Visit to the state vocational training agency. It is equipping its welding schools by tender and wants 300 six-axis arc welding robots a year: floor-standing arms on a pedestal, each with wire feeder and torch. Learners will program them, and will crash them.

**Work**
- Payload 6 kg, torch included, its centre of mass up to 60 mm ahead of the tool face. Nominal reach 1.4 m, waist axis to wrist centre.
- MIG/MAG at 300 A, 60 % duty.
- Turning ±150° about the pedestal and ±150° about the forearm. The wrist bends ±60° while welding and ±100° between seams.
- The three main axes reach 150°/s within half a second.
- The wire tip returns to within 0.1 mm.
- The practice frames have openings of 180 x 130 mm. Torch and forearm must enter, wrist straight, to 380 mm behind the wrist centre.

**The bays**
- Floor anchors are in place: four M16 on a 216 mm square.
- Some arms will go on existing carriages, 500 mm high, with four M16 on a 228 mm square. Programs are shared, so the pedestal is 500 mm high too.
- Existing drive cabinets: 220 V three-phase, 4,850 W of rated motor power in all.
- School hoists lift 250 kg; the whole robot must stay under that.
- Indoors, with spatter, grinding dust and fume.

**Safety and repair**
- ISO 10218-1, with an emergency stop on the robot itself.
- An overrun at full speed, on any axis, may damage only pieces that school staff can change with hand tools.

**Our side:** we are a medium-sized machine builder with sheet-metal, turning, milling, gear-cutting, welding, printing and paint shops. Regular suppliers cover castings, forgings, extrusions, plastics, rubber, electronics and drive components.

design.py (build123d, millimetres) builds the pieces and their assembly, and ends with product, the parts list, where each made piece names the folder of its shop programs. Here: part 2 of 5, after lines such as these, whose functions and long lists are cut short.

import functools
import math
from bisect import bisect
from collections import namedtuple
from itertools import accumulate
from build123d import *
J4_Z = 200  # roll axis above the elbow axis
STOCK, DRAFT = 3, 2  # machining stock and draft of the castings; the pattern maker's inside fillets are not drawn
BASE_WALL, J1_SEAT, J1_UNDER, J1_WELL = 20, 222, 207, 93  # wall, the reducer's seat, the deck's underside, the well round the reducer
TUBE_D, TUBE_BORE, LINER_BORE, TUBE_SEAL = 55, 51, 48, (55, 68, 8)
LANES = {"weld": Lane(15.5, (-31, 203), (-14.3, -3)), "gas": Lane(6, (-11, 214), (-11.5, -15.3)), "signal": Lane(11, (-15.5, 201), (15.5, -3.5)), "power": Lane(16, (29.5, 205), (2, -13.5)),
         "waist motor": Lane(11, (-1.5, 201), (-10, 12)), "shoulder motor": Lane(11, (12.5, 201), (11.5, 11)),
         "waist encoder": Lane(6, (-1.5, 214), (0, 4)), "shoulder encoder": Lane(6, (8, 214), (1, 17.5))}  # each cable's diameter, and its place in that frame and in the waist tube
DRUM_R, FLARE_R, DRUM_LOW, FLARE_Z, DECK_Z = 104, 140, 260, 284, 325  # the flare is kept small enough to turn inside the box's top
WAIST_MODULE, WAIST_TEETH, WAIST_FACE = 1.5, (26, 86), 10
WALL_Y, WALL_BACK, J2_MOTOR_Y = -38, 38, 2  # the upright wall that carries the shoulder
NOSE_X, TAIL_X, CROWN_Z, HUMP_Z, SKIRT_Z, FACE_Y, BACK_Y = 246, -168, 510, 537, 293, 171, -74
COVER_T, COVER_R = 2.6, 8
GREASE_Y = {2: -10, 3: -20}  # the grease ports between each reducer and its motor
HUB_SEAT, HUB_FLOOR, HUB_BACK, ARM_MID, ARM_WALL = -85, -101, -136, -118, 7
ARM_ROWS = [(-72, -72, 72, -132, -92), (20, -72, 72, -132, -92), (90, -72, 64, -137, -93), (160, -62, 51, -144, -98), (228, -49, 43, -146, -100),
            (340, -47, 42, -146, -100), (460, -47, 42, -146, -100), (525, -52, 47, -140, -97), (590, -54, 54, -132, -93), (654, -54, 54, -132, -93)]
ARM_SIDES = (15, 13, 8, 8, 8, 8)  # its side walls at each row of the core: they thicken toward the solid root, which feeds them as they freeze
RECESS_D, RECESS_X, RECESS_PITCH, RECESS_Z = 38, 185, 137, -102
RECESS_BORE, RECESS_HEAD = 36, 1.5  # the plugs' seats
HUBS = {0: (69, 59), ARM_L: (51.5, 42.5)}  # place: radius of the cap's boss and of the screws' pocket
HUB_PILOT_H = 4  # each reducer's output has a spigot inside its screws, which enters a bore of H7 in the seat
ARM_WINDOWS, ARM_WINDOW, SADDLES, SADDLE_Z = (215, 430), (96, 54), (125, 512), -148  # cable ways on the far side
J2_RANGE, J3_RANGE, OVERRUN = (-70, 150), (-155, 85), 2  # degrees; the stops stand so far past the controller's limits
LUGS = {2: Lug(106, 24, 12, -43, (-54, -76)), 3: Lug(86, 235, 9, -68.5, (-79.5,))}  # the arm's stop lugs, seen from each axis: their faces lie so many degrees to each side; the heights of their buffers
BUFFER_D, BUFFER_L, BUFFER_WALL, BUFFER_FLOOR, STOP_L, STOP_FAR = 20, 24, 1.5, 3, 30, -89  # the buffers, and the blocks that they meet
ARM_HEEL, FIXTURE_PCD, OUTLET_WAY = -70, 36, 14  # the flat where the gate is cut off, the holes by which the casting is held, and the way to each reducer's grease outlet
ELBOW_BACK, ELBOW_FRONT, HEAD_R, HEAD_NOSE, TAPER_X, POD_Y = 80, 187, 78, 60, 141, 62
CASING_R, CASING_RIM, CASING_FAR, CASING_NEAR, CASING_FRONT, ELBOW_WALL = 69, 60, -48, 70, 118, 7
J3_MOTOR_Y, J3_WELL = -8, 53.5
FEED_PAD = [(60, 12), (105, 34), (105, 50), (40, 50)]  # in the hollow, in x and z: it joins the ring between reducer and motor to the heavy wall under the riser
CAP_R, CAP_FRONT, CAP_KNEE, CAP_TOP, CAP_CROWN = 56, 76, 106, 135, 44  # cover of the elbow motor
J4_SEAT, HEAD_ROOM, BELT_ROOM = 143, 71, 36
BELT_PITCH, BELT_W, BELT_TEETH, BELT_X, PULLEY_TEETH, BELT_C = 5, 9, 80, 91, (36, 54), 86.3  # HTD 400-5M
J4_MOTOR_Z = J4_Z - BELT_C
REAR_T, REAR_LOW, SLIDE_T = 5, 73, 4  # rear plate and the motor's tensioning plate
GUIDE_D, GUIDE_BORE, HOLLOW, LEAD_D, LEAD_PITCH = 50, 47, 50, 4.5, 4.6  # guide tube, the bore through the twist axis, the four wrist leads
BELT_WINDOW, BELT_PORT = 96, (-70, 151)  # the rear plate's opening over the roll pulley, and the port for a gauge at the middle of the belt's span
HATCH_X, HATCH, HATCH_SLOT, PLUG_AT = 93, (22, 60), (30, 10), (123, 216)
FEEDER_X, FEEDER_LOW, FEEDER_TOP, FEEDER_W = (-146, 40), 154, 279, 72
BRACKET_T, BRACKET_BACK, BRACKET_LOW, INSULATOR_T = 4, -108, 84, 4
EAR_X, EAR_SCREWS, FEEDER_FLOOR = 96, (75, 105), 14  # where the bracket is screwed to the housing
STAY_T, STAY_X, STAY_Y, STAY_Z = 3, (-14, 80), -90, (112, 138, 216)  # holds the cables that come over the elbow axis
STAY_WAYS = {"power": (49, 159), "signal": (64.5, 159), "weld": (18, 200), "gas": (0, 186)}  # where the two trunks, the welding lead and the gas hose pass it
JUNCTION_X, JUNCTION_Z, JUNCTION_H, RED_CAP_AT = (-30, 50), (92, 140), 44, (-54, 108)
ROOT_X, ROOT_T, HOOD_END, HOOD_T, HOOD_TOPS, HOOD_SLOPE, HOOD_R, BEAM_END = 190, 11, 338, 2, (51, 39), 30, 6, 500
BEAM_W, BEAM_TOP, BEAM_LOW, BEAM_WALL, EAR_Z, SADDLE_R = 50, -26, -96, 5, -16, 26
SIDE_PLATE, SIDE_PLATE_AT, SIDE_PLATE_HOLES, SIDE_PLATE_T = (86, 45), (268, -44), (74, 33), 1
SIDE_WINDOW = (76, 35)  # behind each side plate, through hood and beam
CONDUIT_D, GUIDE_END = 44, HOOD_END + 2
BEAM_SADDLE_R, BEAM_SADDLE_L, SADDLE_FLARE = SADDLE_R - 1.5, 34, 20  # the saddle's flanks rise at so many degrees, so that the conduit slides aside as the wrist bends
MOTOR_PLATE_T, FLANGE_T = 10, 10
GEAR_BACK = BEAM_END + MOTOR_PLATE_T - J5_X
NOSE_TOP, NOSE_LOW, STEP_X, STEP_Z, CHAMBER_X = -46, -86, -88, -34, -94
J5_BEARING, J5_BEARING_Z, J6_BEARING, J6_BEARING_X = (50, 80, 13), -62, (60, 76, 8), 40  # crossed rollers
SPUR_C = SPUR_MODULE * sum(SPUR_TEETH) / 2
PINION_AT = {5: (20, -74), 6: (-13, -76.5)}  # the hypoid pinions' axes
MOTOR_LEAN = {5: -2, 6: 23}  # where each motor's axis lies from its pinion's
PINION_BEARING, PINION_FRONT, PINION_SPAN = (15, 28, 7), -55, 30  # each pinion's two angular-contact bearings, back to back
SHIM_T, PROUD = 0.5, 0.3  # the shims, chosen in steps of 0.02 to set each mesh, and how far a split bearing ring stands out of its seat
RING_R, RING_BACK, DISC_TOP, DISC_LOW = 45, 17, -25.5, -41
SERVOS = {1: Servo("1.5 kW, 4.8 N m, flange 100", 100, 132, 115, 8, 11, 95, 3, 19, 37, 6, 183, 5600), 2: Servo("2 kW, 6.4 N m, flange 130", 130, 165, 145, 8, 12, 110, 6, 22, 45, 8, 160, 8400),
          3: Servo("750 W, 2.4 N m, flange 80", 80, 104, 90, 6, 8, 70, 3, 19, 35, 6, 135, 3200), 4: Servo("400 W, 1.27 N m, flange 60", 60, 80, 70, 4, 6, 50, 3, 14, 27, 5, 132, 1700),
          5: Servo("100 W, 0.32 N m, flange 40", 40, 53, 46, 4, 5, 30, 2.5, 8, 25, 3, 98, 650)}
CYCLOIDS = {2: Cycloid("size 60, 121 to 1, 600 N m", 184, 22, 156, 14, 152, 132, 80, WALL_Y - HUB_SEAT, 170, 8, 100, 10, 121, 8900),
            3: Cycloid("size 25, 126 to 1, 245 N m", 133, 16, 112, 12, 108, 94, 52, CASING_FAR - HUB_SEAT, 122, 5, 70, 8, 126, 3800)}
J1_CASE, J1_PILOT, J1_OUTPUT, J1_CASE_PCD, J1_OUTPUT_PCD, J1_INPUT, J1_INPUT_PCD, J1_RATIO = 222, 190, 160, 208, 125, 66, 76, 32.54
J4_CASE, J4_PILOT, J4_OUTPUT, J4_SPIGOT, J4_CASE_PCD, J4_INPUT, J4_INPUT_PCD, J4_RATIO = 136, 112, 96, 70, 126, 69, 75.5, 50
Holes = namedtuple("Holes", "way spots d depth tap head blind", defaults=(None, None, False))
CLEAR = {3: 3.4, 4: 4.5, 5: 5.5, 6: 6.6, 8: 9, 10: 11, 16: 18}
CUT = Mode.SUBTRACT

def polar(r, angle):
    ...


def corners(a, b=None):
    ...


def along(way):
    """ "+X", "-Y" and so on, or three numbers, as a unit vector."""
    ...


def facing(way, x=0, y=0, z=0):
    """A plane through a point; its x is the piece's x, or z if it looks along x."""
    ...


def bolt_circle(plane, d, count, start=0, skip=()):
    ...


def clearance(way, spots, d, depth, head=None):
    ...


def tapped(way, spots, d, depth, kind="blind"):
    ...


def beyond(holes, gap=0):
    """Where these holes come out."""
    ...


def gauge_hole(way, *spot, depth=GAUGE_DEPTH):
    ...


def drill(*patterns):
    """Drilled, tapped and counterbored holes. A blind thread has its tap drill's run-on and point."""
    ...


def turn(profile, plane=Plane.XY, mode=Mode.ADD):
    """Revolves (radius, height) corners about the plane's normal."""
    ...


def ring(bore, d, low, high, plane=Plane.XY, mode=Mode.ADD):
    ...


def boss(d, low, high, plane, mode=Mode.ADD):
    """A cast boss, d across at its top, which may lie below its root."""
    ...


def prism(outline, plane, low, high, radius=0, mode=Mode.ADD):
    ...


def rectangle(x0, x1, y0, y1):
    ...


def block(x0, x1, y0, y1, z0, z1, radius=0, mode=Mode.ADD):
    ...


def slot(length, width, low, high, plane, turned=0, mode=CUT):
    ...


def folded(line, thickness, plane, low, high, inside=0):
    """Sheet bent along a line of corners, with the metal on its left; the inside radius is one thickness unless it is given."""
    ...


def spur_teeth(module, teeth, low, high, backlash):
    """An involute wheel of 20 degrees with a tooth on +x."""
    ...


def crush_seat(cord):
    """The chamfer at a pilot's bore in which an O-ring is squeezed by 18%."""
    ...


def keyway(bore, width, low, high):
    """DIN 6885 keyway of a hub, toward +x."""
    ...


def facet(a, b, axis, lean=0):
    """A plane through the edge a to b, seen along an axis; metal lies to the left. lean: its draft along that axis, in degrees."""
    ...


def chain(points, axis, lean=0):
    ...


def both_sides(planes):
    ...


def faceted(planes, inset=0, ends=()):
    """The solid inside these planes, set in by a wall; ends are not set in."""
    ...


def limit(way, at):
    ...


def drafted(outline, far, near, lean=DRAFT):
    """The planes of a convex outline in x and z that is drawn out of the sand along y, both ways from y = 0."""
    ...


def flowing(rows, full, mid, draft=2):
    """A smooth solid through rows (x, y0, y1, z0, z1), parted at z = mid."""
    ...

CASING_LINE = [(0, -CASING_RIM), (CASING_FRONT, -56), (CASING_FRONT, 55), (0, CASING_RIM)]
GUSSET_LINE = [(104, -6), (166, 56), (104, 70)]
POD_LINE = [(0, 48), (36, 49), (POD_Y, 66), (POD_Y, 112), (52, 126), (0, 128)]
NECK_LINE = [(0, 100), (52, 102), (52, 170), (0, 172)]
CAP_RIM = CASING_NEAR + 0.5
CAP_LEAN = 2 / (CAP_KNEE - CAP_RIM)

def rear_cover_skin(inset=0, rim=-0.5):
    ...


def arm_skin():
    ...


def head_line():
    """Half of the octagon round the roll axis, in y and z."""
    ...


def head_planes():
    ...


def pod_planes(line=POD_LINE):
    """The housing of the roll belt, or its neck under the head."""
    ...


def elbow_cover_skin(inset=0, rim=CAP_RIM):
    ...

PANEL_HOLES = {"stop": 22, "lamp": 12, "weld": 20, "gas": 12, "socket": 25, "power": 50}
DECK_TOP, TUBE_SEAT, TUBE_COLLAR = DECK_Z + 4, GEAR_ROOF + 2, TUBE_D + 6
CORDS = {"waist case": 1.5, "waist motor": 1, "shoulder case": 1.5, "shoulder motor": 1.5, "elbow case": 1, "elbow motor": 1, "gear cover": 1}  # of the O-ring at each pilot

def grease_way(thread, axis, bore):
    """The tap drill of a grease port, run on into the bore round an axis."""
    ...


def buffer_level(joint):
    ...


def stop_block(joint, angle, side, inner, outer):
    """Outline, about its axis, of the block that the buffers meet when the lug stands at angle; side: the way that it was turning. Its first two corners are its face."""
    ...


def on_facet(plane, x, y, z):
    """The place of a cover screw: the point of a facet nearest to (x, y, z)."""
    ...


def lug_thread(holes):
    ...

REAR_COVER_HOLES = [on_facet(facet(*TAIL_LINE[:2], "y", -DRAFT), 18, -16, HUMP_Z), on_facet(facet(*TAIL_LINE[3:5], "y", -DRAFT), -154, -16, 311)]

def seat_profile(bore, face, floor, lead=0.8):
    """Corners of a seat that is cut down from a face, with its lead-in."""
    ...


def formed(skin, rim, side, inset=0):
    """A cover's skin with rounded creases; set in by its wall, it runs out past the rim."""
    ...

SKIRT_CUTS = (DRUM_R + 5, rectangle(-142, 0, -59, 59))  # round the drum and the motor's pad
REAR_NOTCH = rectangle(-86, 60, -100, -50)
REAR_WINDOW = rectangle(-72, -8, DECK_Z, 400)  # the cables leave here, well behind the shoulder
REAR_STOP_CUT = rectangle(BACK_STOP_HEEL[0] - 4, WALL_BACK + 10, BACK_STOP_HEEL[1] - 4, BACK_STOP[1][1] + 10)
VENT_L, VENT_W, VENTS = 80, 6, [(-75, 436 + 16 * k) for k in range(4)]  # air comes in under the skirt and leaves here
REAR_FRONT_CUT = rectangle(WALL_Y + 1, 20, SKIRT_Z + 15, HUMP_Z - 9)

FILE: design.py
def make_rear_cover():
    with BuildPart() as cover:
        add(formed(rear_cover_skin, -0.5, -1))
        add(formed(rear_cover_skin, -0.5, -1, COVER_T), mode=CUT)
        ring(0, 2 * SKIRT_CUTS[0], SKIRT_Z - 5, DECK_Z + 12, mode=CUT)
        prism(REAR_NOTCH, Plane.XY, SKIRT_Z - 5, DECK_Z + 12, 8.5, CUT)
        prism(SKIRT_CUTS[1], Plane.XY, SKIRT_Z - 5, SKIRT_Z + 12, 12, CUT)
        prism(REAR_WINDOW, Plane.XZ, -BACK_Y - 5, -BACK_Y + 1, 8, CUT)
        prism(REAR_STOP_CUT, Plane.XZ, -WALL_Y - 4, -BACK_Y + 1, 6, CUT)
        prism(REAR_FRONT_CUT, Plane.YZ, WALL_BACK - 12, WALL_BACK + 1, 6, CUT)
        for x, z in VENTS:
            slot(VENT_L, VENT_W, -5, 1, facing("-Y", x, BACK_Y, z))
        drill(*REAR_COVER_HOLES)
    return cover.part


TUBE_TOP, TUBE_PLAY, LINER_LIP, GRIP_L = DECK_TOP + 1, 0.03, 5, 14
WAIST_TUBE = [(TUBE_BORE / 2 + 0.4, J1_UNDER), (TUBE_D / 2 - 0.7, J1_UNDER), (TUBE_D / 2 - TUBE_PLAY, J1_UNDER + 2), (TUBE_D / 2 - TUBE_PLAY, TUBE_SEAT - 4), (TUBE_COLLAR / 2, TUBE_SEAT - 4), (TUBE_COLLAR / 2, TUBE_SEAT),
              (TUBE_D / 2 + TUBE_PLAY, TUBE_SEAT), (TUBE_D / 2 + TUBE_PLAY, TUBE_TOP - 1.5), (TUBE_D / 2 - 0.5, TUBE_TOP), (TUBE_BORE / 2 + 0.4, TUBE_TOP), (TUBE_BORE / 2, TUBE_TOP - 0.4), (TUBE_BORE / 2, J1_UNDER + 0.4)]
LINER_R, LINER_END = TUBE_BORE / 2 + 0.04, J1_UNDER - LINER_LIP
BELL_MOUTH = [(LINER_BORE / 2, J1_UNDER + 2), (LINER_BORE / 2 + 0.4, J1_UNDER - 1), (LINER_BORE / 2 + 1.2, LINER_END + 1.6), (TUBE_D / 2 - 1, LINER_END)]
TUBE_LINER = [*BELL_MOUTH, (TUBE_D / 2 - 0.3, LINER_END), (TUBE_D / 2 - 0.3, J1_UNDER), (LINER_R, J1_UNDER), (LINER_R, TUBE_TOP - 1), (LINER_R - 0.5, TUBE_TOP), (LINER_BORE / 2, TUBE_TOP)]


def turned(profile, *patterns):
    """A lathe piece along z, with its drilled holes."""
    with BuildPart() as piece:
        turn(profile)
        if patterns:
            drill(*patterns)
    return piece.part


def make_waist_tube():
    return turned(WAIST_TUBE)


def make_tube_liner():
    return turned(TUBE_LINER)


CENTRE_GEAR_HOLES = clearance("+Z", bolt_circle(facing("+Z", z=WAIST_FACE), J1_INPUT_PCD, 6), 4, WAIST_FACE)
WAIST_BACKLASH, PINION_HUB, PINION_L = 0.05, 33, 28
PINION_SET_SCREW = tapped("+X", [(PINION_HUB / 2, 0, 20)], 5, 8, "through")


def make_centre_gear():
    with BuildPart() as gear:
        spur_teeth(WAIST_MODULE, WAIST_TEETH[1], 0, WAIST_FACE, WAIST_BACKLASH)
        ring(0, J1_INPUT, 0, WAIST_FACE, mode=CUT)
        drill(CENTRE_GEAR_HOLES)
    return gear.part


def make_waist_pinion():
    with BuildPart() as pinion:
        spur_teeth(WAIST_MODULE, WAIST_TEETH[0], 0, WAIST_FACE + 2, WAIST_BACKLASH)
        ring(0, PINION_HUB, 0, PINION_L)
        ring(0, SERVOS[1].shaft, 0, PINION_L, mode=CUT)
        keyway(SERVOS[1].shaft, SERVOS[1].key, 0, PINION_L)
        drill(PINION_SET_SCREW)
    return pinion.part


# ======== Lower arm
ARM_HUBS = dict(zip((2, 3), HUBS))
HUB_HOLES = {k: clearance("-Z", bolt_circle(facing("+Z", x, 0, HUB_FLOOR), CYCLOIDS[k].output_pcd, 8, 22.5), CYCLOIDS[k].output_screw, HUB_SEAT - HUB_FLOOR) for k, x in ARM_HUBS.items()}
CAP_PCD = {k: sum(HUBS[x]) - 1 for k, x in ARM_HUBS.items()}
HUB_CAP_THREADS = {k: tapped("-Z", bolt_circle(facing("+Z", x, 0, HUB_BACK), CAP_PCD[k], 4, 45), 4, 9) for k, x in ARM_HUBS.items()}
FIXTURE_HOLES = clearance("+Z", [s for x in HUBS for s in bolt_circle(facing("+Z", x, 0, HUB_SEAT), FIXTURE_PCD, 4)], 8, HUB_SEAT - HUB_FLOOR)
RECESSES = [RECESS_X + k * RECESS_PITCH for k in range(3)]
SADDLE_SPAN, SADDLE_W, SADDLE_H, SADDLE_INSIDE, SHEET_T = 72, 16, 29, 52, 2
LEAN, LUG_FOOT = math.tan(math.radians(DRAFT)), (52, 40)  # the elbow's lug stands beside the arm, on a foot that spreads to the hub


def on_lug(joint, r, turned, z):
    x, y = polar(r, LUGS[joint].angle + turned)
    return Vector(ARM_HUBS[joint] + x, y, z)


def lug_body(joint, inner, spread, top):
    """A wedge from the lug's outer face in to a radius, drafted from the parting."""
    outer = LUGS[joint].r + BUFFER_D / 2
    outline = [tuple(on_lug(joint, r, a, 0))[:2] for r, a in ((inner, -spread), (outer, -LUGS[joint].spread), (outer, LUGS[joint].spread), (inner, spread))]
    return Pos(0, 0, buffer_level(joint)) * faceted([*chain([*outline, outline[0]], "z", DRAFT), limit("+Z", top - buffer_level(joint)), limit("-Z", ARM_MID - buffer_level(joint))])


def buffer_threads(joint, side):
    lug = LUGS[joint]
    out = Vector(polar(1, lug.angle + side * (lug.spread + 90)))
    return tapped(tuple(out + Vector(0, 0, LEAN)), [on_lug(joint, lug.r, side * lug.spread, z) - out * LEAN * (z - buffer_level(joint)) for z in lug.buffers], 6, 9)


BUFFER_THREADS = [buffer_threads(k, side) for k in LUGS for side in (1, -1)]
LUG_GAUGES = [gauge_hole((*polar(1, lug.angle), 0), *on_lug(k, polar(lug.r + BUFFER_D / 2, lug.spread)[0], 0, buffer_level(k))) for k, lug in LUGS.items()]
OUTLET_HOLES = Holes("+Z", [Vector(x, 0, HUB_SEAT) for x in HUBS], OUTLET_WAY, HUB_SEAT - HUB_FLOOR)
SADDLE_THREADS = tapped("-Z", [(x, y * SADDLE_SPAN / 2 - 3, SADDLE_Z) for x in SADDLES for y in (-1, 1)], 4, 8)


@functools.cache
def arm_room():
    """The core, with its prints in the three recesses and the two cable windows."""
    outside = [(140, -66, 55, -142, -97), *ARM_ROWS[3:7], (498, -49, 44, -143, -99)]
    rows = [(x, y0 + side, y1 - side, z0 + ARM_WALL, z1 - ARM_WALL) for (x, y0, y1, z0, z1), side in zip(outside, ARM_SIDES)]
    with BuildPart() as room:
        add(flowing(rows, 4, ARM_MID))
        for x in RECESSES:
            boss(RECESS_D - 2 * STOCK - 1, ARM_MID + 2, RECESS_Z + 24, facing("+Z", x))
        for x in ARM_WINDOWS:
            with BuildSketch(facing("-Z", x, -3, ARM_MID - 8)) as window:
                RectangleRounded(*ARM_WINDOW, 12)
            extrude(window.sketch, amount=42, taper=DRAFT)
    return room.part


@functools.cache
def arm_blank():
    with BuildPart() as blank:
        add(arm_skin())
        for k, x in ARM_HUBS.items():
            outer, pocket = HUBS[x]
            boss(CYCLOIDS[k].output + 2, ARM_MID + 3, HUB_SEAT + STOCK, facing("+Z", x))
            boss(2 * outer - 2, -ARM_MID + 3, STOCK - HUB_BACK, facing("-Z", x))
            boss(2 * (pocket - STOCK - 1), HUB_BACK - 20, ARM_MID - 1, facing("+Z", x), CUT)
        add([lug_body(k, lug.r - BUFFER_D / 2, lug.spread, lug.top) for k, lug in LUGS.items()])
        add(lug_body(3, *LUG_FOOT, HUB_FLOOR + 5))
        for x in SADDLES:  # the pads on which the harness is clamped
            with BuildSketch(facing("-Z", x, -3, ARM_MID - 8)) as pad:
                SlotCenterToCenter(SADDLE_SPAN, SADDLE_W, rotation=90)
            extrude(pad.sketch, amount=ARM_MID - 8 - SADDLE_Z, taper=DRAFT)
    return blank.part


def make_lower_arm():
    with BuildPart() as arm:
        add(arm_blank())
        add(arm_room(), mode=CUT)
        for k, x in ARM_HUBS.items():
            outer, pocket = HUBS[x]
            turn([(0, HUB_SEAT + 6), (outer + 1, HUB_SEAT + 6), (outer + 1, HUB_SEAT), *seat_profile(CYCLOIDS[k].spigot, HUB_SEAT, HUB_SEAT - HUB_PILOT_H), (0, HUB_SEAT - HUB_PILOT_H)], facing("+Z", x), CUT)
            turn([(0, HUB_FLOOR), (pocket, HUB_FLOOR), (pocket, HUB_BACK), (outer + 1, HUB_BACK), (outer + 1, HUB_BACK - 12), (0, HUB_BACK - 12)], facing("+Z", x), CUT)
        for x in RECESSES:
            ring(0, RECESS_D, RECESS_Z - RECESS_HEAD, RECESS_Z + 10, facing("+Z", x), CUT)
            ring(0, RECESS_BORE, RECESS_Z - 10, RECESS_Z, facing("+Z", x), CUT)
        block(ARM_HEEL - 10, ARM_HEEL, -40, 40, HUB_BACK, HUB_SEAT, mode=CUT)
        drill(FIXTURE_HOLES, OUTLET_HOLES, *HUB_HOLES.values(), *HUB_CAP_THREADS.values(), SADDLE_THREADS, *BUFFER_THREADS, *LUG_GAUGES)
    return arm.part


BUFFER_BORE = BUFFER_D - 2 * BUFFER_WALL
BUFFER = [(CLEAR[6] / 2, 0), (BUFFER_D / 2, 0), (BUFFER_D / 2, BUFFER_L - 0.3), (BUFFER_D / 2 - 0.3, BUFFER_L), (BUFFER_BORE / 2, BUFFER_L), (BUFFER_BORE / 2, BUFFER_FLOOR), (CLEAR[6] / 2, BUFFER_FLOOR)]


def make_buffer():
    """An aluminium cup that is changed after a crash. It bears the drive's peak torque with the arm's weight, 6.6 kN or 76 MPa; it starts to fold at 20 kN, and goes on at 13 for up to 15 mm.
    An overrun at full speed asks 16 mm of the shoulder's two, more than they have (425 J, with rotor and weight), or 5 of the elbow's one (65 J). It folds before lugs and blocks yield."""
    return turned(BUFFER)


def hub_cap(joint):
    holes = clearance("+Z", bolt_circle(facing("+Z", z=SHEET_T), CAP_PCD[joint], 4, 45), 4, SHEET_T)
    return turned(rectangle(0, HUBS[ARM_HUBS[joint]][0] + 0.5, 0, SHEET_T), holes)


def make_shoulder_cap():
    return hub_cap(2)


def make_elbow_cap():
    return hub_cap(3)


SADDLE_HALF = [(SADDLE_SPAN / 2 + 6, SHEET_T), (SADDLE_INSIDE / 2 + SHEET_T, SHEET_T), (SADDLE_INSIDE / 2 + SHEET_T, SADDLE_H)]
SADDLE_LINE = [*SADDLE_HALF, *((-y, z) for y, z in SADDLE_HALF[::-1])]


def make_cable_saddle():
    with BuildPart() as saddle:
        folded(SADDLE_LINE, SHEET_T, Plane.YZ, -SADDLE_W / 2, SADDLE_W / 2)
        drill(clearance("+Z", [(0, y * SADDLE_SPAN / 2, SHEET_T) for y in (-1, 1)], 4, SHEET_T))
    return saddle.part


# ======== Elbow
AT_J3 = facing("+Y")
AT_J4 = facing("+X", z=J4_Z)
AT_J4_MOTOR = facing("+X", z=J4_MOTOR_Z)
REAR_X = ELBOW_BACK - REAR_T
J3_CASE_THREADS = tapped("-Y", bolt_circle(AT_J3.offset(CASING_FAR), CYCLOIDS[3].case_pcd, 12), 5, 13)
J3_MOTOR_THREADS = tapped("+Y", bolt_circle(AT_J3.offset(J3_MOTOR_Y), SERVOS[3].pcd, 4, 45), 6, 14)
J3_FACES = [stop_block(3, end + side * OVERRUN + 90 - LUGS[3].angle, side, CASING_R + 3, 99) for end, side in zip(J3_RANGE, (-1, 1))]  # one for each end
STOP_RIB_X, STOP_RIB_Z, STOP_HEEL_Z = (CASING_R + 2, 104), 20, 52  # the buffers strike aslant, so each face runs back into the whole width of a rib that joins both
J3_STOPS = [*([face[1], face[0], *((x, side * STOP_RIB_Z) for x in STOP_RIB_X), (STOP_RIB_X[1], side * STOP_HEEL_Z)][::side] for face, side in zip(J3_FACES, (1, -1))),
            rectangle(*STOP_RIB_X, -34, 34)]
ELBOW_GAUGE = gauge_hole("-Z", 0, GREASE_Y[3] + 10, 0.4 - CASING_R)  # past the case screws and the grease port; in line with the hole in the arm's lug when that is below
ROLL_GAUGE = [gauge_hole("+Z", 132, 0, J4_Z + HEAD_R), gauge_hole("-Z", ROOT_X + 6, 0, BEAM_LOW - 1.3, depth=6)]  # in line when the beam is on top
TIE_HOLE = Holes("+Y", [Vector(*polar(CASING_R + 9, 128)).rotate(Axis.X, 90) + Vector(0, 6, 0)], 6.6, 12)  # in an ear on the casing
J3_GREASE = [tapped(way, [along(way) * (CASING_R - 0.5) + Vector(0, GREASE_Y[3], 0)], 8, 12) for way in ("-X", "-Z")]
J3_GREASE_WAYS = [grease_way(thread, (0, 0, 0), SERVOS[3].pilot) for thread in J3_GREASE]
J4_CASE_THREADS = tapped("-X", bolt_circle(AT_J4.offset(J4_SEAT), J4_CASE_PCD, 12, 15), 4, 9)
REAR_HOLES = clearance("-X", [*bolt_circle(AT_J4.offset(REAR_X), 155, 8, 22.5, skip=(3, 4)), (REAR_X, 51, 81), (REAR_X, -51, 81)], 4, REAR_T)
REAR_THREADS = tapped("-X", beyond(REAR_HOLES), 4, 9)
SLIDE_W, SLIDE_SPAN, JACK_X, JACK_Z, JACK_NUT = 88, 75, 58, 74, (4, 7, 3.2)  # two jack screws draw the tension plate's foot down toward the casing, and a nut under the foot locks each
JACK_HOLES = clearance("+Z", [(JACK_X, side * SLIDE_SPAN / 2, JACK_Z + SLIDE_T) for side in (1, -1)], 4, SLIDE_T)
JACK_THREADS = [tapped("+Z", [(s.X, s.Y, CASING_RIM - (CASING_RIM - CASING_LINE[2][1]) * s.X / CASING_FRONT - LEAN * abs(s.Y))], 4, 13, kind) for s, kind in zip(JACK_HOLES.spots, ("through", "blind"))]
HATCH_HOLES = clearance("+Y", [(HATCH_X, HEAD_R + SHEET_T, J4_Z + z) for z in (-23, 23)], 4, SHEET_T)
HATCH_THREADS = tapped("+Y", beyond(HATCH_HOLES), 4, 12, "through")
PLUG_THREAD = tapped("+Y", [(PLUG_AT[0], HEAD_R + 3, PLUG_AT[1])], 12, 15, "through")  # to look at the roll reducer for leaks
BELT_PORT_THREAD = tapped("-Y", [(BELT_X, *BELT_PORT)], 8, 12)  # a push of 4 N through it bends the tight belt by 1.3
BELT_PORT_WAY = grease_way(BELT_PORT_THREAD, (0, 0, 0), 2 * BELT_ROOM + 16)
BRACKET_HOLES = [clearance(way, [(EAR_X, side * (POD_Y + BRACKET_T), z) for z in EAR_SCREWS], 6, BRACKET_T) for way, side in (("+Y", 1), ("-Y", -1))]
BRACKET_THREADS = [tapped(h.way, beyond(h), 6, 14) for h in BRACKET_HOLES]
ELBOW_COVER_HOLES = [on_facet(((CAP_FRONT, CAP_RIM, 0), (1, CAP_LEAN, 0)), CAP_FRONT, 82, 14), on_facet(((0, CAP_RIM, -CAP_R), (0, CAP_LEAN, -1)), 52, 82, -CAP_R),
                     on_facet(((0, CAP_RIM, CAP_R), (0, CAP_LEAN, 1)), 62, 82, CAP_R)]
ELBOW_COVER_NOTCH = rectangle(28, 53, CASING_NEAR - 10, CAP_KNEE - 4)


def head_room():
    """The core for the roll reducer and its belt, with a print at each end."""
    with BuildPart() as room:
        turn([(0, ELBOW_BACK - 40), (HEAD_ROOM - 3, ELBOW_BACK - 36), (HEAD_ROOM, ELBOW_BACK - 8), (HEAD_ROOM, J4_SEAT - STOCK - 3), (HEAD_ROOM - 3, J4_SEAT - STOCK), (J4_PILOT / 2 - STOCK, J4_SEAT - STOCK),
              (J4_PILOT / 2 - STOCK, ELBOW_FRONT + 30), (0, ELBOW_FRONT + 34)], AT_J4)
        belt = [(0, J4_MOTOR_Z - BELT_ROOM), (18, J4_MOTOR_Z - BELT_ROOM + 2), (BELT_ROOM, J4_MOTOR_Z - 16), (BELT_ROOM + 6, J4_Z - 45), (0, J4_Z - 40)]
        add(faceted([*both_sides([*chain(belt, "x"), facet((ELBOW_BACK - 19, 45), (ELBOW_BACK - 22, 0), "z")]), limit("+X", J4_SEAT - 8)]))
        add(faceted(pod_planes(), ELBOW_WALL + 1, [limit("-X", 118)]))
    return room.part

def casing_room():
    """The core for the elbow's reducer and motor and the hollow ahead of them, with a print at each end."""
    far, floor = CYCLOIDS[3].pilot / 2 - STOCK, J3_MOTOR_Y + STOCK
    with BuildPart() as room:
        add(faceted(drafted(CASING_LINE, CASING_FAR + STOCK + 3, CASING_NEAR), ELBOW_WALL + 1, [limit("-X", 20), limit("+Z", 44)]))
        add(faceted(drafted([(90, -20), GUSSET_LINE[1], (90, 60)], CASING_FAR + STOCK + 3, CASING_NEAR), ELBOW_WALL + 1, [limit("+Z", 44)]))
        turn([(0, -60), (CASING_R + 2, -60), (CASING_R, floor), (0, floor)], AT_J3, CUT)
        add(faceted([*chain([*FEED_PAD, FEED_PAD[0]], "y", DRAFT), limit("-Y", CASING_FAR), limit("+Y", floor)]), mode=CUT)
        turn([(0, CASING_FAR - 28), (far - 1.5, CASING_FAR - 28), (far, CASING_FAR + 10), (SERVOS[3].pilot / 2 - STOCK - 1, CASING_FAR + 10), (SERVOS[3].pilot / 2 - STOCK, floor), (J3_WELL + 1, floor),
              (J3_WELL + 1, CASING_NEAR - 10), (J3_WELL, CASING_NEAR), (J3_WELL - 2, CASING_NEAR + 35), (0, CASING_NEAR + 35)], AT_J3)
    return room.part


def elbow_blank():
    ends = both_sides([facet((ELBOW_BACK - 2.5, HEAD_R), (ELBOW_BACK - 4.5, 0), "z"), facet((ELBOW_FRONT + 4, 0), (ELBOW_FRONT + 2.5, HEAD_NOSE), "z")])
    cast_far = CASING_FAR + STOCK
    with BuildPart() as blank:
        add([faceted([*head_planes(), *ends]), faceted([*pod_planes(), *ends]), faceted([*pod_planes(NECK_LINE), *ends])])
        add([faceted(drafted(CASING_LINE, cast_far, CASING_NEAR)), faceted(drafted(GUSSET_LINE, cast_far, CASING_NEAR))])
        turn([(0, CASING_FAR - STOCK), (CASING_R - 1.7, CASING_FAR - STOCK), (CASING_R, 0), (CASING_RIM, CASING_NEAR), (0, CASING_NEAR)], AT_J3)
        add([faceted(drafted(outline, STOP_FAR, 0)) for outline in J3_STOPS])
        add(faceted(drafted([tuple(Vector(r, t).rotate(Axis.Z, 128))[:2] for r, t in ((CASING_R - 5, -12), (CASING_R + 14, -8), (CASING_R + 18, 0), (CASING_R + 14, 8), (CASING_R - 5, 12))], -6, 6)))
        boss(30, HEAD_R - 4, HEAD_R + 3, facing("+Y", PLUG_AT[0], 0, PLUG_AT[1]))
        boss(16, 50, -BELT_PORT[0], facing("-Y", BELT_X, 0, BELT_PORT[1]))
        for outline in (rectangle(58, 90, 5, 23), rectangle(43, 61, -70, -38), rectangle(56, 68, 38, 70)):  # lugs for the cover's screws
            add(faceted(drafted(outline, CASING_NEAR - 2, 90), -2.5, [limit("-Y", CASING_NEAR - 2), limit("+Y", 90)]) & elbow_cover_skin(COVER_T, CASING_NEAR - 3))
    return blank.part


def make_elbow_housing():
    j3, servo = CYCLOIDS[3], SERVOS[3]
    with BuildPart() as housing:
        add(elbow_blank())
        add([head_room(), casing_room()], mode=CUT)
        block(ELBOW_BACK - 10, ELBOW_BACK, -100, 100, REAR_LOW - 1, 300, mode=CUT)
        turn([(0, ELBOW_BACK), (J4_CASE / 2 + 1, ELBOW_BACK), (J4_CASE / 2 + 1, J4_SEAT), *seat_profile(J4_PILOT, J4_SEAT, J4_SEAT + 9), *seat_profile(J4_PILOT, ELBOW_FRONT, J4_SEAT + 10)[::-1],
              (75, ELBOW_FRONT), (75, ELBOW_FRONT + 9), (0, ELBOW_FRONT + 9)], AT_J4, CUT)
        turn([(0, -60), (CASING_R, -60), (CASING_R, CASING_FAR), *seat_profile(j3.pilot, CASING_FAR, CASING_FAR + j3.pilot_h + 1, crush_seat(CORDS["elbow case"])), (servo.pilot / 2, CASING_FAR + j3.pilot_h + 1),
              *seat_profile(servo.pilot, J3_MOTOR_Y, J3_MOTOR_Y - 5, crush_seat(CORDS["elbow motor"]))[::-1], (J3_WELL - 0.7, J3_MOTOR_Y), (J3_WELL - 0.7, 0), (0, 0)], AT_J3, CUT)
        slot(*HATCH_SLOT, HEAD_R - 12, HEAD_R + 1, facing("+Y", HATCH_X, 0, J4_Z), 90)  # to see the belt track on its pulley
        drill(J3_CASE_THREADS, J3_MOTOR_THREADS, *J3_GREASE, J4_CASE_THREADS, REAR_THREADS, HATCH_THREADS, PLUG_THREAD, BELT_PORT_THREAD, *BRACKET_THREADS, *map(lug_thread, ELBOW_COVER_HOLES), TIE_HOLE, ELBOW_GAUGE, ROLL_GAUGE[0])
        drill(*J3_GREASE_WAYS, BELT_PORT_WAY, *JACK_THREADS)
    return housing.part


def make_elbow_cover():
    with BuildPart() as cover:
        add(elbow_cover_skin())
        add(elbow_cover_skin(COVER_T, CASING_NEAR - 3), mode=CUT)
        prism(ELBOW_COVER_NOTCH, Plane.XY, 40, CAP_R + 1, 5, CUT)  # for the motor's leads
        drill(*ELBOW_COVER_HOLES)
    return cover.part


def make_hatch():
    with BuildPart() as hatch:
        prism(corners(*HATCH), Plane.XY, 0, SHEET_T, 4)
        drill(clearance("+Z", [(0, s.Z - J4_Z, SHEET_T) for s in HATCH_HOLES.spots], 4, SHEET_T))
    return hatch.part


SLIDE_HOLES = clearance("-X", [(REAR_X - SLIDE_T, y, J4_MOTOR_Z + z) for y, z in corners(SLIDE_SPAN, 26)], 4, SLIDE_T)
SLIDE_THREADS = tapped("-X", beyond(SLIDE_HOLES), 4, REAR_T, "through")
J4_MOTOR_THREADS = tapped("-X", bolt_circle(AT_J4_MOTOR.offset(REAR_X - SLIDE_T), SERVOS[4].pcd, 4, 45), 4, SLIDE_T, "through")
GUIDE_PCD, GUIDE_T, GUIDE_L, SLIDE = BELT_WINDOW + 12, 4, GUIDE_END - REAR_X, (1.5, 6)  # the motor slides so far to tighten the belt, and to slacken it
GUIDE_THREADS = tapped("-X", bolt_circle(AT_J4.offset(REAR_X), GUIDE_PCD, 3), 4, REAR_T, "through")
LEAD_R = (GUIDE_D + LEAD_D) / 2 + 0.15
LEAD_NOTCH = (2 * LEAD_PITCH + 1, LEAD_R + 3, 2)  # in the guide flange: half width, how far out, corner radius
SLIDE_LINE = [(JACK_X - 7, JACK_Z), (REAR_X, JACK_Z), (REAR_X, J4_MOTOR_Z + 31)]


def make_rear_plate():
    half = [(POD_Y - 4, REAR_LOW), *POD_LINE[3:5], (52, J4_Z - 58), *head_line()[2:5]]
    with BuildPart() as plate:
        prism([*half, *((-y, z) for y, z in half[::-1])], Plane.YZ, REAR_X, ELBOW_BACK, 3)
        ring(0, BELT_WINDOW + 0.2, REAR_X, ELBOW_BACK, AT_J4, CUT)
        ring(0, 66, REAR_X, ELBOW_BACK, AT_J4_MOTOR, CUT)
        drill(REAR_HOLES, SLIDE_THREADS, GUIDE_THREADS, Holes("-X", beyond(J4_MOTOR_THREADS), 9, REAR_T))  # room for the tips of the motor's screws
    return plate.part


def make_tension_plate():
    with BuildPart() as plate:
        folded(SLIDE_LINE, SLIDE_T, Plane.XZ, -SLIDE_W / 2, SLIDE_W / 2)
        ring(0, SERVOS[4].pilot + 0.3, REAR_X - SLIDE_T, REAR_X, AT_J4_MOTOR, CUT)
        for spot in SLIDE_HOLES.spots:
            slot(SLIDE_HOLES.d + sum(SLIDE), SLIDE_HOLES.d, -1, SLIDE_T + 1, facing("+X", *(spot + Vector(0, 0, (SLIDE[0] - SLIDE[1]) / 2))))
        drill(J4_MOTOR_THREADS, JACK_HOLES)
    return plate.part


GUIDE_BACK, GUIDE_HUB, GUIDE_RIM, GUIDE_FLAT, GUIDE_SEAT = -GUIDE_T - 7, 34, GUIDE_PCD / 2 + 5, BELT_WINDOW / 2 + 1, GUIDE_D / 2 + 0.1
GUIDE_FLANGE = [(GUIDE_SEAT, GUIDE_BACK), (GUIDE_HUB, GUIDE_BACK), (GUIDE_HUB, -GUIDE_T), (GUIDE_RIM, -GUIDE_T), (GUIDE_RIM, 0), (BELT_WINDOW / 2, 0), (BELT_WINDOW / 2, REAR_T - 1), (BELT_WINDOW / 2 - 0.5, REAR_T - 0.5),
                (GUIDE_SEAT + 0.5, REAR_T - 0.5), (GUIDE_SEAT, REAR_T - 1)]
GUIDE_HOLES = clearance("-Z", bolt_circle(facing("+Z", z=-GUIDE_T), GUIDE_PCD, 3), 4, GUIDE_T)
GUIDE_SET_SCREWS = [tapped(way, [along(way) * GUIDE_HUB + Vector(0, 0, (GUIDE_BACK - GUIDE_T) / 2)], 4, GUIDE_HUB - GUIDE_SEAT, "through") for way in ("+X", "+Y")]
GUIDE_EDGE = 0.4  # both ends are broken, inside and out, for the torch cable and the leads
GUIDE_TUBE = [(GUIDE_BORE / 2, GUIDE_BACK + GUIDE_EDGE), (GUIDE_BORE / 2 + GUIDE_EDGE, GUIDE_BACK), (GUIDE_D / 2 - GUIDE_EDGE, GUIDE_BACK), (GUIDE_D / 2, GUIDE_BACK + GUIDE_EDGE),
              (GUIDE_D / 2, GUIDE_L - GUIDE_EDGE), (GUIDE_D / 2 - GUIDE_EDGE, GUIDE_L), (GUIDE_BORE / 2 + GUIDE_EDGE, GUIDE_L), (GUIDE_BORE / 2, GUIDE_L - GUIDE_EDGE)]


def make_guide_tube():
    """Stands still with the elbow, and reaches the hood's mouth. The flange carries its back, and the lead band its middle."""
    return turned(GUIDE_TUBE)


def make_guide_flange():
    """Piloted in the belt's window, which it shuts; for a new belt it slides off the tube, and the tube stays."""
    with BuildPart() as flange:
        turn(GUIDE_FLANGE)
        block(-LEAD_NOTCH[0], LEAD_NOTCH[0], -LEAD_NOTCH[1], 0, GUIDE_BACK, REAR_T, LEAD_NOTCH[2], CUT)
        block(-GUIDE_RIM, -GUIDE_FLAT, -GUIDE_RIM, GUIDE_RIM, -GUIDE_T, 0, mode=CUT)  # clears the tension plate
        drill(GUIDE_HOLES, *GUIDE_SET_SCREWS)
    return flange.part


PULLEY_W, GROOVE_W, GROOVE_DEPTH, BELT_LAND = 12, 3.1, 2.2, 0.57
PULLEY_HOLES = clearance("-Z", bolt_circle(facing("+Z"), J4_INPUT_PCD, 6, 180 / PULLEY_TEETH[1]), 3, PULLEY_W)


def pulley_radius(teeth):
    return teeth * BELT_PITCH / (2 * math.pi) - BELT_LAND


def pulley_teeth(teeth, low, high):
    """HTD 5M grooves, the first on +x."""
    r = pulley_radius(teeth)
    with BuildSketch(Plane.XY.offset(low)) as wheel:
        Circle(r)
        with PolarLocations(r - GROOVE_DEPTH + 4, teeth):
            SlotOverall(8, GROOVE_W, mode=CUT)
    return extrude(wheel.sketch, amount=high - low)


def make_roll_pulley():
    with BuildPart() as pulley:
        pulley_teeth(PULLEY_TEETH[1], 0, PULLEY_W)
        ring(0, J4_INPUT, 0, PULLEY_W, mode=CUT)
        drill(PULLEY_HOLES)
    return pulley.part


BRACKET_TOP = FEEDER_LOW - INSULATOR_T
EAR_LOW, EAR_HIGH = EAR_SCREWS[0] - 8, EAR_SCREWS[1] + 8
BRACKET_LINE = [(POD_Y + BRACKET_T, EAR_LOW), (POD_Y + BRACKET_T, BRACKET_TOP), (-POD_Y - BRACKET_T, BRACKET_TOP), (-POD_Y - BRACKET_T, EAR_LOW)]
FEEDER_HOLES = clearance("-Z", [(x - 36, y, BRACKET_TOP - BRACKET_T) for x, y in corners(116, 84)], 6, BRACKET_T)
JUNCTION_THREADS = tapped("+Y", [(JUNCTION_X[0] + 7, POD_Y + BRACKET_T, JUNCTION_Z[0] + 7), (JUNCTION_X[1] - 7, POD_Y + BRACKET_T, JUNCTION_Z[1] - 7)], 4, BRACKET_T, "through")
BRACKET_PORT = [(2, 106), (44, 106), (44, 123), (22, 134), (2, 134)]
STAY_LINE = [(-POD_Y - BRACKET_T, STAY_Z[0]), (-POD_Y - BRACKET_T, STAY_Z[1]), (STAY_Y, STAY_Z[1]), (STAY_Y, STAY_Z[2])]
STAY_HOLES = clearance("-Y", [(x, -POD_Y - BRACKET_T - STAY_T, STAY_Z[0] + 9) for x in (-6, 54)], 4, STAY_T)
STAY_THREADS = tapped("-Y", beyond(STAY_HOLES), 4, BRACKET_T, "through")


def make_feeder_bracket():
    with BuildPart() as bracket:
        folded(BRACKET_LINE, BRACKET_T, Plane.YZ, BRACKET_BACK, EAR_X + 8)
        prism([(REAR_X - SLIDE_T - 3, 170), (REAR_X - SLIDE_T - 3, 124), (EAR_X - 12, EAR_HIGH), (120, EAR_HIGH), (120, 170)], Plane.XZ, -80, 80, mode=CUT)
        prism([(BRACKET_BACK - 1, EAR_LOW), (EAR_X - 12, EAR_LOW), (EAR_X - 30, BRACKET_LOW), (BRACKET_BACK - 1, BRACKET_LOW)], Plane.XZ, -80, 80, mode=CUT)
        prism(BRACKET_PORT, Plane.XZ, -80, -50, 5, CUT)  # for the roll motor's leads
        drill(*BRACKET_HOLES, FEEDER_HOLES, JUNCTION_THREADS, STAY_THREADS, Holes("+Y", [(RED_CAP_AT[0], POD_Y + BRACKET_T, RED_CAP_AT[1])], PANEL_HOLES["socket"] + 0.3, BRACKET_T))
    return bracket.part


TRUNK_AT, TRUNK_PITCH = ((STAY_WAYS["power"][0] + STAY_WAYS["signal"][0]) / 2, STAY_WAYS["power"][1]), STAY_WAYS["signal"][0] - STAY_WAYS["power"][0]
TRUNK_HOLE = LANES["power"].d + 4


def make_cable_stay():
    """The two trunks, whose plugs pass no hole, are laid in through a notch."""
    with BuildPart() as stay:
        folded(STAY_LINE, STAY_T, Plane.YZ, *STAY_X)
        at = facing("+Y", TRUNK_AT[0], STAY_Y, TRUNK_AT[1])
        slot(TRUNK_PITCH + TRUNK_HOLE, TRUNK_HOLE, -STAY_T, 0, at)
        prism(rectangle(0, 40, 1.5 - TRUNK_HOLE / 2, TRUNK_HOLE / 2 - 1.5), at, -STAY_T, 0, mode=CUT)
        drill(STAY_HOLES, *(Holes("+Y", [(STAY_WAYS[name][0], STAY_Y, STAY_WAYS[name][1])], LANES[name].d + 3, STAY_T) for name in ("weld", "gas")))
    return stay.part


def make_feeder_insulator():
    with BuildPart() as plate:
        block(BRACKET_BACK, FEEDER_X[1] - 4, -54, 54, 0, INSULATOR_T, 6)
        drill(clearance("+Z", [(s.X, s.Y, INSULATOR_T) for s in FEEDER_HOLES.spots], 6, INSULATOR_T))
    return plate.part


# ======== Forearm
ROOT_W = BEAM_W - HOOD_T
ROOT_ANGLES = (-44, -16, 16, 44, 150, 170, 190, 210)  # the lower four lie in line with the hollow of the beam, through which they are driven
ROOT_HOLES = clearance("+X", [facing("+X", ROOT_X + ROOT_T).from_local_coords(polar(40, a)) for a in ROOT_ANGLES], 5, ROOT_T)
FOREARM_HOOD_HOLES = [clearance(way, [(SIDE_PLATE_AT[0] + x, side * BEAM_W, SIDE_PLATE_AT[1] + z) for x, z in corners(*SIDE_PLATE_HOLES)], 4, HOOD_T) for way, side in (("+Y", 1), ("-Y", -1))]
FOREARM_HOOD_THREADS = [tapped(h.way, beyond(h), 4, BEAM_WALL, "through") for h in FOREARM_HOOD_HOLES]
WRIST_BOLTS = [(41, -24), (-41, -24), (43, -90.5), (-43, -90.5)]
WRIST_DOWELS = [(31, -23), (-31, -23)]
BEAM_THREADS = tapped("+X", [(BEAM_END, *s) for s in WRIST_BOLTS], 5, 12)
BEAM_DOWELS = Holes("+X", [Vector(BEAM_END, *s) for s in WRIST_DOWELS], 4, 8, blind="flat")
ROOT_SPOT = rectangle(ROOT_X + ROOT_T, ROOT_X + ROOT_T + 24, BEAM_WALL - ROOT_W, ROOT_W - BEAM_WALL)
ROOT_SPOT_LOW = -45
ROOT_R, CHEEK_TOP, CHEEK_BEVEL = 10, 19, 4  # the corners of the screws' seat run out into the side walls with no step; these rise toward the upper screws, and are bevelled under the hood
SIDE_WINDOWS = [facing(way, SIDE_PLATE_AT[0], 0, SIDE_PLATE_AT[1]) for way in ("+Y", "-Y")]
INSIDE_W = ROOT_W - BEAM_WALL
# The four wrist leads cross the roll axis as a coil, bonded side by side and heat-set at R 31. Over the 340 degrees it winds from 3.3 turns at R 36, on the drum, to 4.2 at R 28, on the tube.
# That flexes them as much as bending a straight lead to R 125, or 28 diameters
BAND_X, BAND_L, BAND_PLAY, ROLL_BORE = (ELBOW_BACK + 1, ROOT_X + 3), 12, 0.5, 64  # the band that holds them on the guide tube, all through the reducer
LEAD_BEND, CURL_R, COIL_R, COIL_TURNS, COIL_L = 3.2 * LEAD_D, 18, 34.5, 3.5, 78  # their fixed bends, in the open and on the tube; the coil as it stands
COIL_EXITS = [BAND_X[1] + CURL_R + k * LEAD_PITCH + COIL_L for k in range(4)]
DRUM_X, DRUM_BORES, DRUM_WALL, DRUM_DROP = (210, 319), (79.6, 77.6), 2, 3  # the drum round it lies a little low, under the hood's slope
DRUM_HOLES = clearance("+Y", [(x, ROOT_W, -35) for x in (DRUM_X[0] + 8, DRUM_X[1] - 5.5)], 4, BEAM_WALL, (9, 0))
DRUM_INSERTS = Holes("+Y", beyond(DRUM_HOLES), 5, 7, blind="flat")
COUPLING_D, COUPLING_X, COUPLINGS = 11, (236, 272), [(y, z) for y in (-22, 22) for z in (-46, -60)]  # where the leads plug into the wrist motors' own, two behind each side plate
CLIP_RIBS, CLIP_T, COUPLING_SEAM = (COUPLING_X[0] + 7, COUPLING_X[1] - 10), 2.8, COUPLING_X[0] + 20
LEAD_CLAMP = (COIL_EXITS[0] - 5, COIL_EXITS[-1] + 32, -50, -38)  # their clamp on the beam's wall
LEAD_CLAMP_HOLES = clearance("-Y", [(LEAD_CLAMP[1] - x, -ROOT_W, sum(LEAD_CLAMP[2:]) / 2) for x in (17, 5)], 4, BEAM_WALL, (9, 0))


def beam_room():
    """The core, with prints at the mouth and in the window under the hood."""
    w, top, low, back = ROOT_W - BEAM_WALL, BEAM_TOP - BEAM_WALL, BEAM_LOW + BEAM_WALL, ROOT_X + ROOT_T + STOCK
    gussets = both_sides([facet((back + ROOT_R, w), (back, w - ROOT_R), "z")])
    with BuildPart() as room:
        add(faceted([*drafted(rectangle(back, BEAM_END + 40, low - 0.5, top + 0.5), -w, w, 1.2), *both_sides([facet((w - 8, low), (w, low + 8), "x")]), *gussets]))
        add(faceted([*drafted([(back, top - 5), (GUIDE_END + 6, top - 5), (GUIDE_END + 6, 6), (back, 50)], -w, w, 1.2), *gussets]))
    return room.part


def beam_blank():
    back, end, low = ROOT_X - STOCK - 1, BEAM_END + STOCK + 1, BEAM_LOW - 1.3
    edges = both_sides([facet((BEAM_W - 2, BEAM_LOW), (BEAM_W, BEAM_LOW + 2), "x")])
    bevels = both_sides([facet((ROOT_W, CHEEK_TOP - CHEEK_BEVEL), (ROOT_W - CHEEK_BEVEL, CHEEK_TOP), "x")])
    with BuildPart() as blank:
        add(faceted([*drafted(rectangle(HOOD_END - 0.5, end, low, BEAM_TOP + 1), -BEAM_W, BEAM_W, 1.5), *edges, *both_sides([facet((BEAM_W, BEAM_TOP - 6), (BEAM_W - 6, BEAM_TOP), "x")])]))
        add(faceted([*drafted([(BEAM_END - 30, BEAM_TOP - 14), (end, BEAM_TOP - 14), (end, EAR_Z + 1.3), (BEAM_END - 18, EAR_Z + 1.3), (BEAM_END - 30, BEAM_TOP - 2)], -BEAM_W, BEAM_W, 1.5)]))
        add(faceted(drafted(rectangle(back, HOOD_END + 5, low, BEAM_TOP + 1), -ROOT_W, ROOT_W, 1.5)))
        add(faceted([*drafted([(back, -40), (HOOD_END - 16, -40), (HOOD_END - 16, -24), (ROOT_X + 24, CHEEK_TOP), (back, CHEEK_TOP)], -ROOT_W, ROOT_W, 1.5), *bevels]))
        add(faceted(drafted(rectangle(back, ROOT_X + ROOT_T + ROOT_R + 2, -60, 60), -60, 60, 1.5)) & Solid.make_cylinder(ROOT_W - 1.5, 40, facing("+X", back - 5)))
    return blank.part


def conduit_saddle(r, back, front):
    """A shallow vee with a round bottom, under the roll axis."""
    cos, sin = polar(1, SADDLE_FLARE)
    with BuildSketch(Plane.YZ.offset(back)) as section:
        Polygon((-r / sin, 0), (0, -r / cos), (r / sin, 0), align=None)
        fillet(section.vertices().sort_by(Axis.Y)[0], r)
    return extrude(section.sketch, amount=front - back, dir=(1, 0, 0), mode=CUT)


def make_forearm_beam():
    with BuildPart() as beam:
        add(beam_blank())
        add(beam_room(), mode=CUT)
        block(ROOT_X - 10, ROOT_X, -60, 60, -110, 60, mode=CUT)
        block(BEAM_END, BEAM_END + 10, -60, 60, -110, 60, mode=CUT)
        prism(ROOT_SPOT, Plane.XY, ROOT_SPOT_LOW, 60, ROOT_R, CUT)
        turn([(0, ROOT_X), *seat_profile(J4_SPIGOT, ROOT_X, ROOT_X + ROOT_T + 1, 0.5), (0, ROOT_X + ROOT_T + 1)], facing("+X"), CUT)
        conduit_saddle(BEAM_SADDLE_R, BEAM_END - BEAM_SADDLE_L, BEAM_END)
        for window in SIDE_WINDOWS:
            slot(*SIDE_WINDOW, INSIDE_W - 1, BEAM_W, window)
        drill(ROOT_HOLES, *FOREARM_HOOD_THREADS, BEAM_THREADS, BEAM_DOWELS, LEAD_CLAMP_HOLES, DRUM_HOLES, ROLL_GAUGE[1])
    return beam.part


def make_lead_band():
    """Bonded to the guide tube. Its long saddle shuts the leads off from the reducer's turning bore, and its ring runs in that bore as the tube's front bearing."""
    seat, roof = GUIDE_D / 2 + 0.1, LEAD_R + LEAD_D / 2
    with BuildPart() as band:
        turn([(seat, BAND_X[1] - BAND_L), (ROLL_BORE / 2 - BAND_PLAY / 2, BAND_X[1] - BAND_L), (ROLL_BORE / 2 - BAND_PLAY / 2, BAND_X[1] - 1), (ROLL_BORE / 2 - 1, BAND_X[1]), (seat, BAND_X[1])], Plane.YZ)
        for inner, outer, spread, mode in ((seat, roof + 1.2, 28, Mode.ADD), (seat - 1, roof, 20, CUT)):
            with BuildSketch(Plane.XY.rotated((-spread, 0, 0))):
                Polygon(*rectangle(*BAND_X, inner, outer), align=None)
            revolve(axis=Axis.X, revolution_arc=2 * spread, mode=mode)
    return band.part


def drum_cone(wall=0):
    back, front = (bore / 2 + wall for bore in DRUM_BORES)
    return Solid.make_cone(back, front, DRUM_X[1] - DRUM_X[0], facing("+X", DRUM_X[0], 0, -DRUM_DROP))


def make_lead_drum():
    """Turns with the beam and keeps the coil in one layer; two ribs under it have a clip for each coupling."""
    clip_y, clip_z = COUPLINGS[-1]
    with BuildPart() as drum:
        add(drum_cone(DRUM_WALL))
        for spot in DRUM_INSERTS.spots:
            for root, top, mode in ((5.2, 4.7, Mode.ADD), (2, 2.3, CUT)):
                turn([(0, 15), (root, 15), (top, INSIDE_W), (0, INSIDE_W)], facing("+Y", spot.X, 0, spot.Z), mode)
        add([faceted(drafted(rectangle(x, x + CLIP_T, clip_z - COUPLING_D / 2 - 2.5, -30), -clip_y - 2, clip_y + 2, 0.6)) for x in CLIP_RIBS])
        add(drum_cone(), mode=CUT)
        with BuildSketch(facing("-Y", sum(COIL_EXITS) / 4, -15, -25)):  # the leads leave here
            RectangleRounded(4 * LEAD_PITCH + 6, 21, 3)
        extrude(amount=30, taper=-3, mode=CUT)
        drill(DRUM_INSERTS, Holes("+X", [(COUPLING_X[1], *at) for at in COUPLINGS], COUPLING_D, COUPLING_X[1] - COUPLING_X[0]))
    return drum.part


ACROSS_HOOD = Plane((ROOT_X, 0, HOOD_TOPS[0]), x_dir=(0, 1, 0), z_dir=(HOOD_END - ROOT_X, 0, HOOD_TOPS[1] - HOOD_TOPS[0]))
FOREARM_HOOD_LINE = [(BEAM_W, -160), (BEAM_W, -HOOD_SLOPE), (BEAM_W - HOOD_SLOPE, 0), (HOOD_SLOPE - BEAM_W, 0), (-BEAM_W, -HOOD_SLOPE), (-BEAM_W, -160)]


def make_forearm_hood():
    """Flat sides under a faceted back that falls toward the wrist."""
    with BuildPart() as hood:
        folded(FOREARM_HOOD_LINE, HOOD_T, ACROSS_HOOD, -5, 170, HOOD_R)
        block(ROOT_X, HOOD_END - 1, -60, 60, BEAM_LOW, 60, mode=Mode.INTERSECT)
        for window in SIDE_WINDOWS:
            slot(*SIDE_WINDOW, ROOT_W - 1, BEAM_W + 1, window)
        drill(*FOREARM_HOOD_HOLES)
    return hood.part


def make_side_plate():
    with BuildPart() as plate:
        prism(corners(*SIDE_PLATE), Plane.XY, 0, SIDE_PLATE_T, 4)
        drill(clearance("+Z", [(*c, SIDE_PLATE_T) for c in corners(*SIDE_PLATE_HOLES)], 4, SIDE_PLATE_T))
    return plate.part


# ======== Wrist
MOTOR_AT = {k: (y - polar(SPUR_C, MOTOR_LEAN[k])[1], z + polar(SPUR_C, MOTOR_LEAN[k])[0]) for k, (y, z) in PINION_AT.items()}
PLATE_BACK = GEAR_BACK - MOTOR_PLATE_T
FLANGE_LINE = rectangle(-BEAM_W, BEAM_W, BEAM_LOW, EAR_Z)
WRIST_BOLT_HOLES = clearance("+X", [(GEAR_BACK + FLANGE_T, *s) for s in WRIST_BOLTS], 5, FLANGE_T)
PLATE_BOLT_HOLES = clearance("+X", beyond(WRIST_BOLT_HOLES), 5, MOTOR_PLATE_T)
PLATE_DOWELS = Holes("+X", [Vector(GEAR_BACK, *s) for s in WRIST_DOWELS], 4, MOTOR_PLATE_T)
HOUSING_DOWELS = Holes("-X", PLATE_DOWELS.spots, 4, 8, blind="flat")
WRIST_MOTOR_THREADS = tapped("-X", [s for at in MOTOR_AT.values() for s in bolt_circle(facing("+X", PLATE_BACK, *at), SERVOS[5].pcd, 2, 45)], 4, MOTOR_PLATE_T, "through")
COVER_PCD, COVER_SPIGOT, COVER_T5, COVER_ANGLES = 86, 92, 5, (0, 45, 90, 127, 232, 270, 315)
GEAR_COVER_HOLES = clearance("-Z", [(*polar(COVER_PCD / 2, a), NOSE_LOW - COVER_T5) for a in COVER_ANGLES], 3, COVER_T5 + J5_BEARING_Z - NOSE_LOW, (6, 3.2))
GEAR_COVER_THREADS = tapped("-Z", beyond(GEAR_COVER_HOLES, PROUD), 3, 10)
KEEL_W, SCOOP_R, SCOOP = 35.5, 10, [(-76, 53, -47), (-8, 58, -38)]
PINION_STUBS = {5: (15, -34.5), 6: (13, -24)}  # diameter and end of the shank between each pinion's bearings and its teeth
PINION_REAR, PINION_FLOOR, PINION_WAY, STUB_PLAY = PINION_FRONT - PINION_SPAN, PINION_FRONT + SHIM_T, -34, 1.5
MOTOR_CHAMBER, WHEEL_CHAMBER, RELIEF_D, RELIEF_H = 21, 31, 19, 2  # the relief clears the pinion's collar
RETAINER_D, RETAINER_PITCH, RETAINER_DEPTH, RETAINER_KEY = 30, 1, 7, 22  # the screwed ring that clamps the outer rings, and its hexagon
COVER_CHAMFER = crush_seat(CORDS["gear cover"]) - PROUD  # the cover's flange stands off, so that its rim presses the bearing
J5_SEAL, J6_SEAL, TAIL_SEAL = (60, 72, 2.5), (64, 72, 4), (52, 55, 2.5)
BEND_GAUGE = [gauge_hole("+Z", *polar(r, 210), z) for r, z in ((54, NOSE_TOP), (39.5, DISC_TOP))]  # in line when the wrist is straight

def make_motor_plate():
    with BuildPart() as plate:
        prism(FLANGE_LINE, Plane.YZ, PLATE_BACK, GEAR_BACK)
        conduit_saddle(SADDLE_R, PLATE_BACK, GEAR_BACK)
        for at in MOTOR_AT.values():
            ring(0, SERVOS[5].pilot, PLATE_BACK, GEAR_BACK, facing("+X", 0, *at), CUT)
        drill(PLATE_BOLT_HOLES, PLATE_DOWELS, WRIST_MOTOR_THREADS)
    return plate.part


def pinion_bore(joint):
    """The wheel's chamber, the retainer's thread, the bearings' seat and the way of the shank."""
    way, core, thread_end = (PINION_STUBS[joint][0] + STUB_PLAY) / 2, (RETAINER_D - RETAINER_PITCH) / 2, CHAMBER_X + RETAINER_DEPTH
    return [(0, GEAR_BACK), (WHEEL_CHAMBER / 2, GEAR_BACK), (WHEEL_CHAMBER / 2, CHAMBER_X), (RETAINER_D / 2, CHAMBER_X), (RETAINER_D / 2, thread_end), (core, thread_end), (core, PINION_REAR - 0.4),
            *seat_profile(PINION_BEARING[1], PINION_REAR - 0.4, PINION_FLOOR, 0.4), (RELIEF_D / 2, PINION_FLOOR), (RELIEF_D / 2, PINION_FLOOR + RELIEF_H), (way, PINION_FLOOR + RELIEF_H), (way, PINION_WAY), (0, PINION_WAY)]
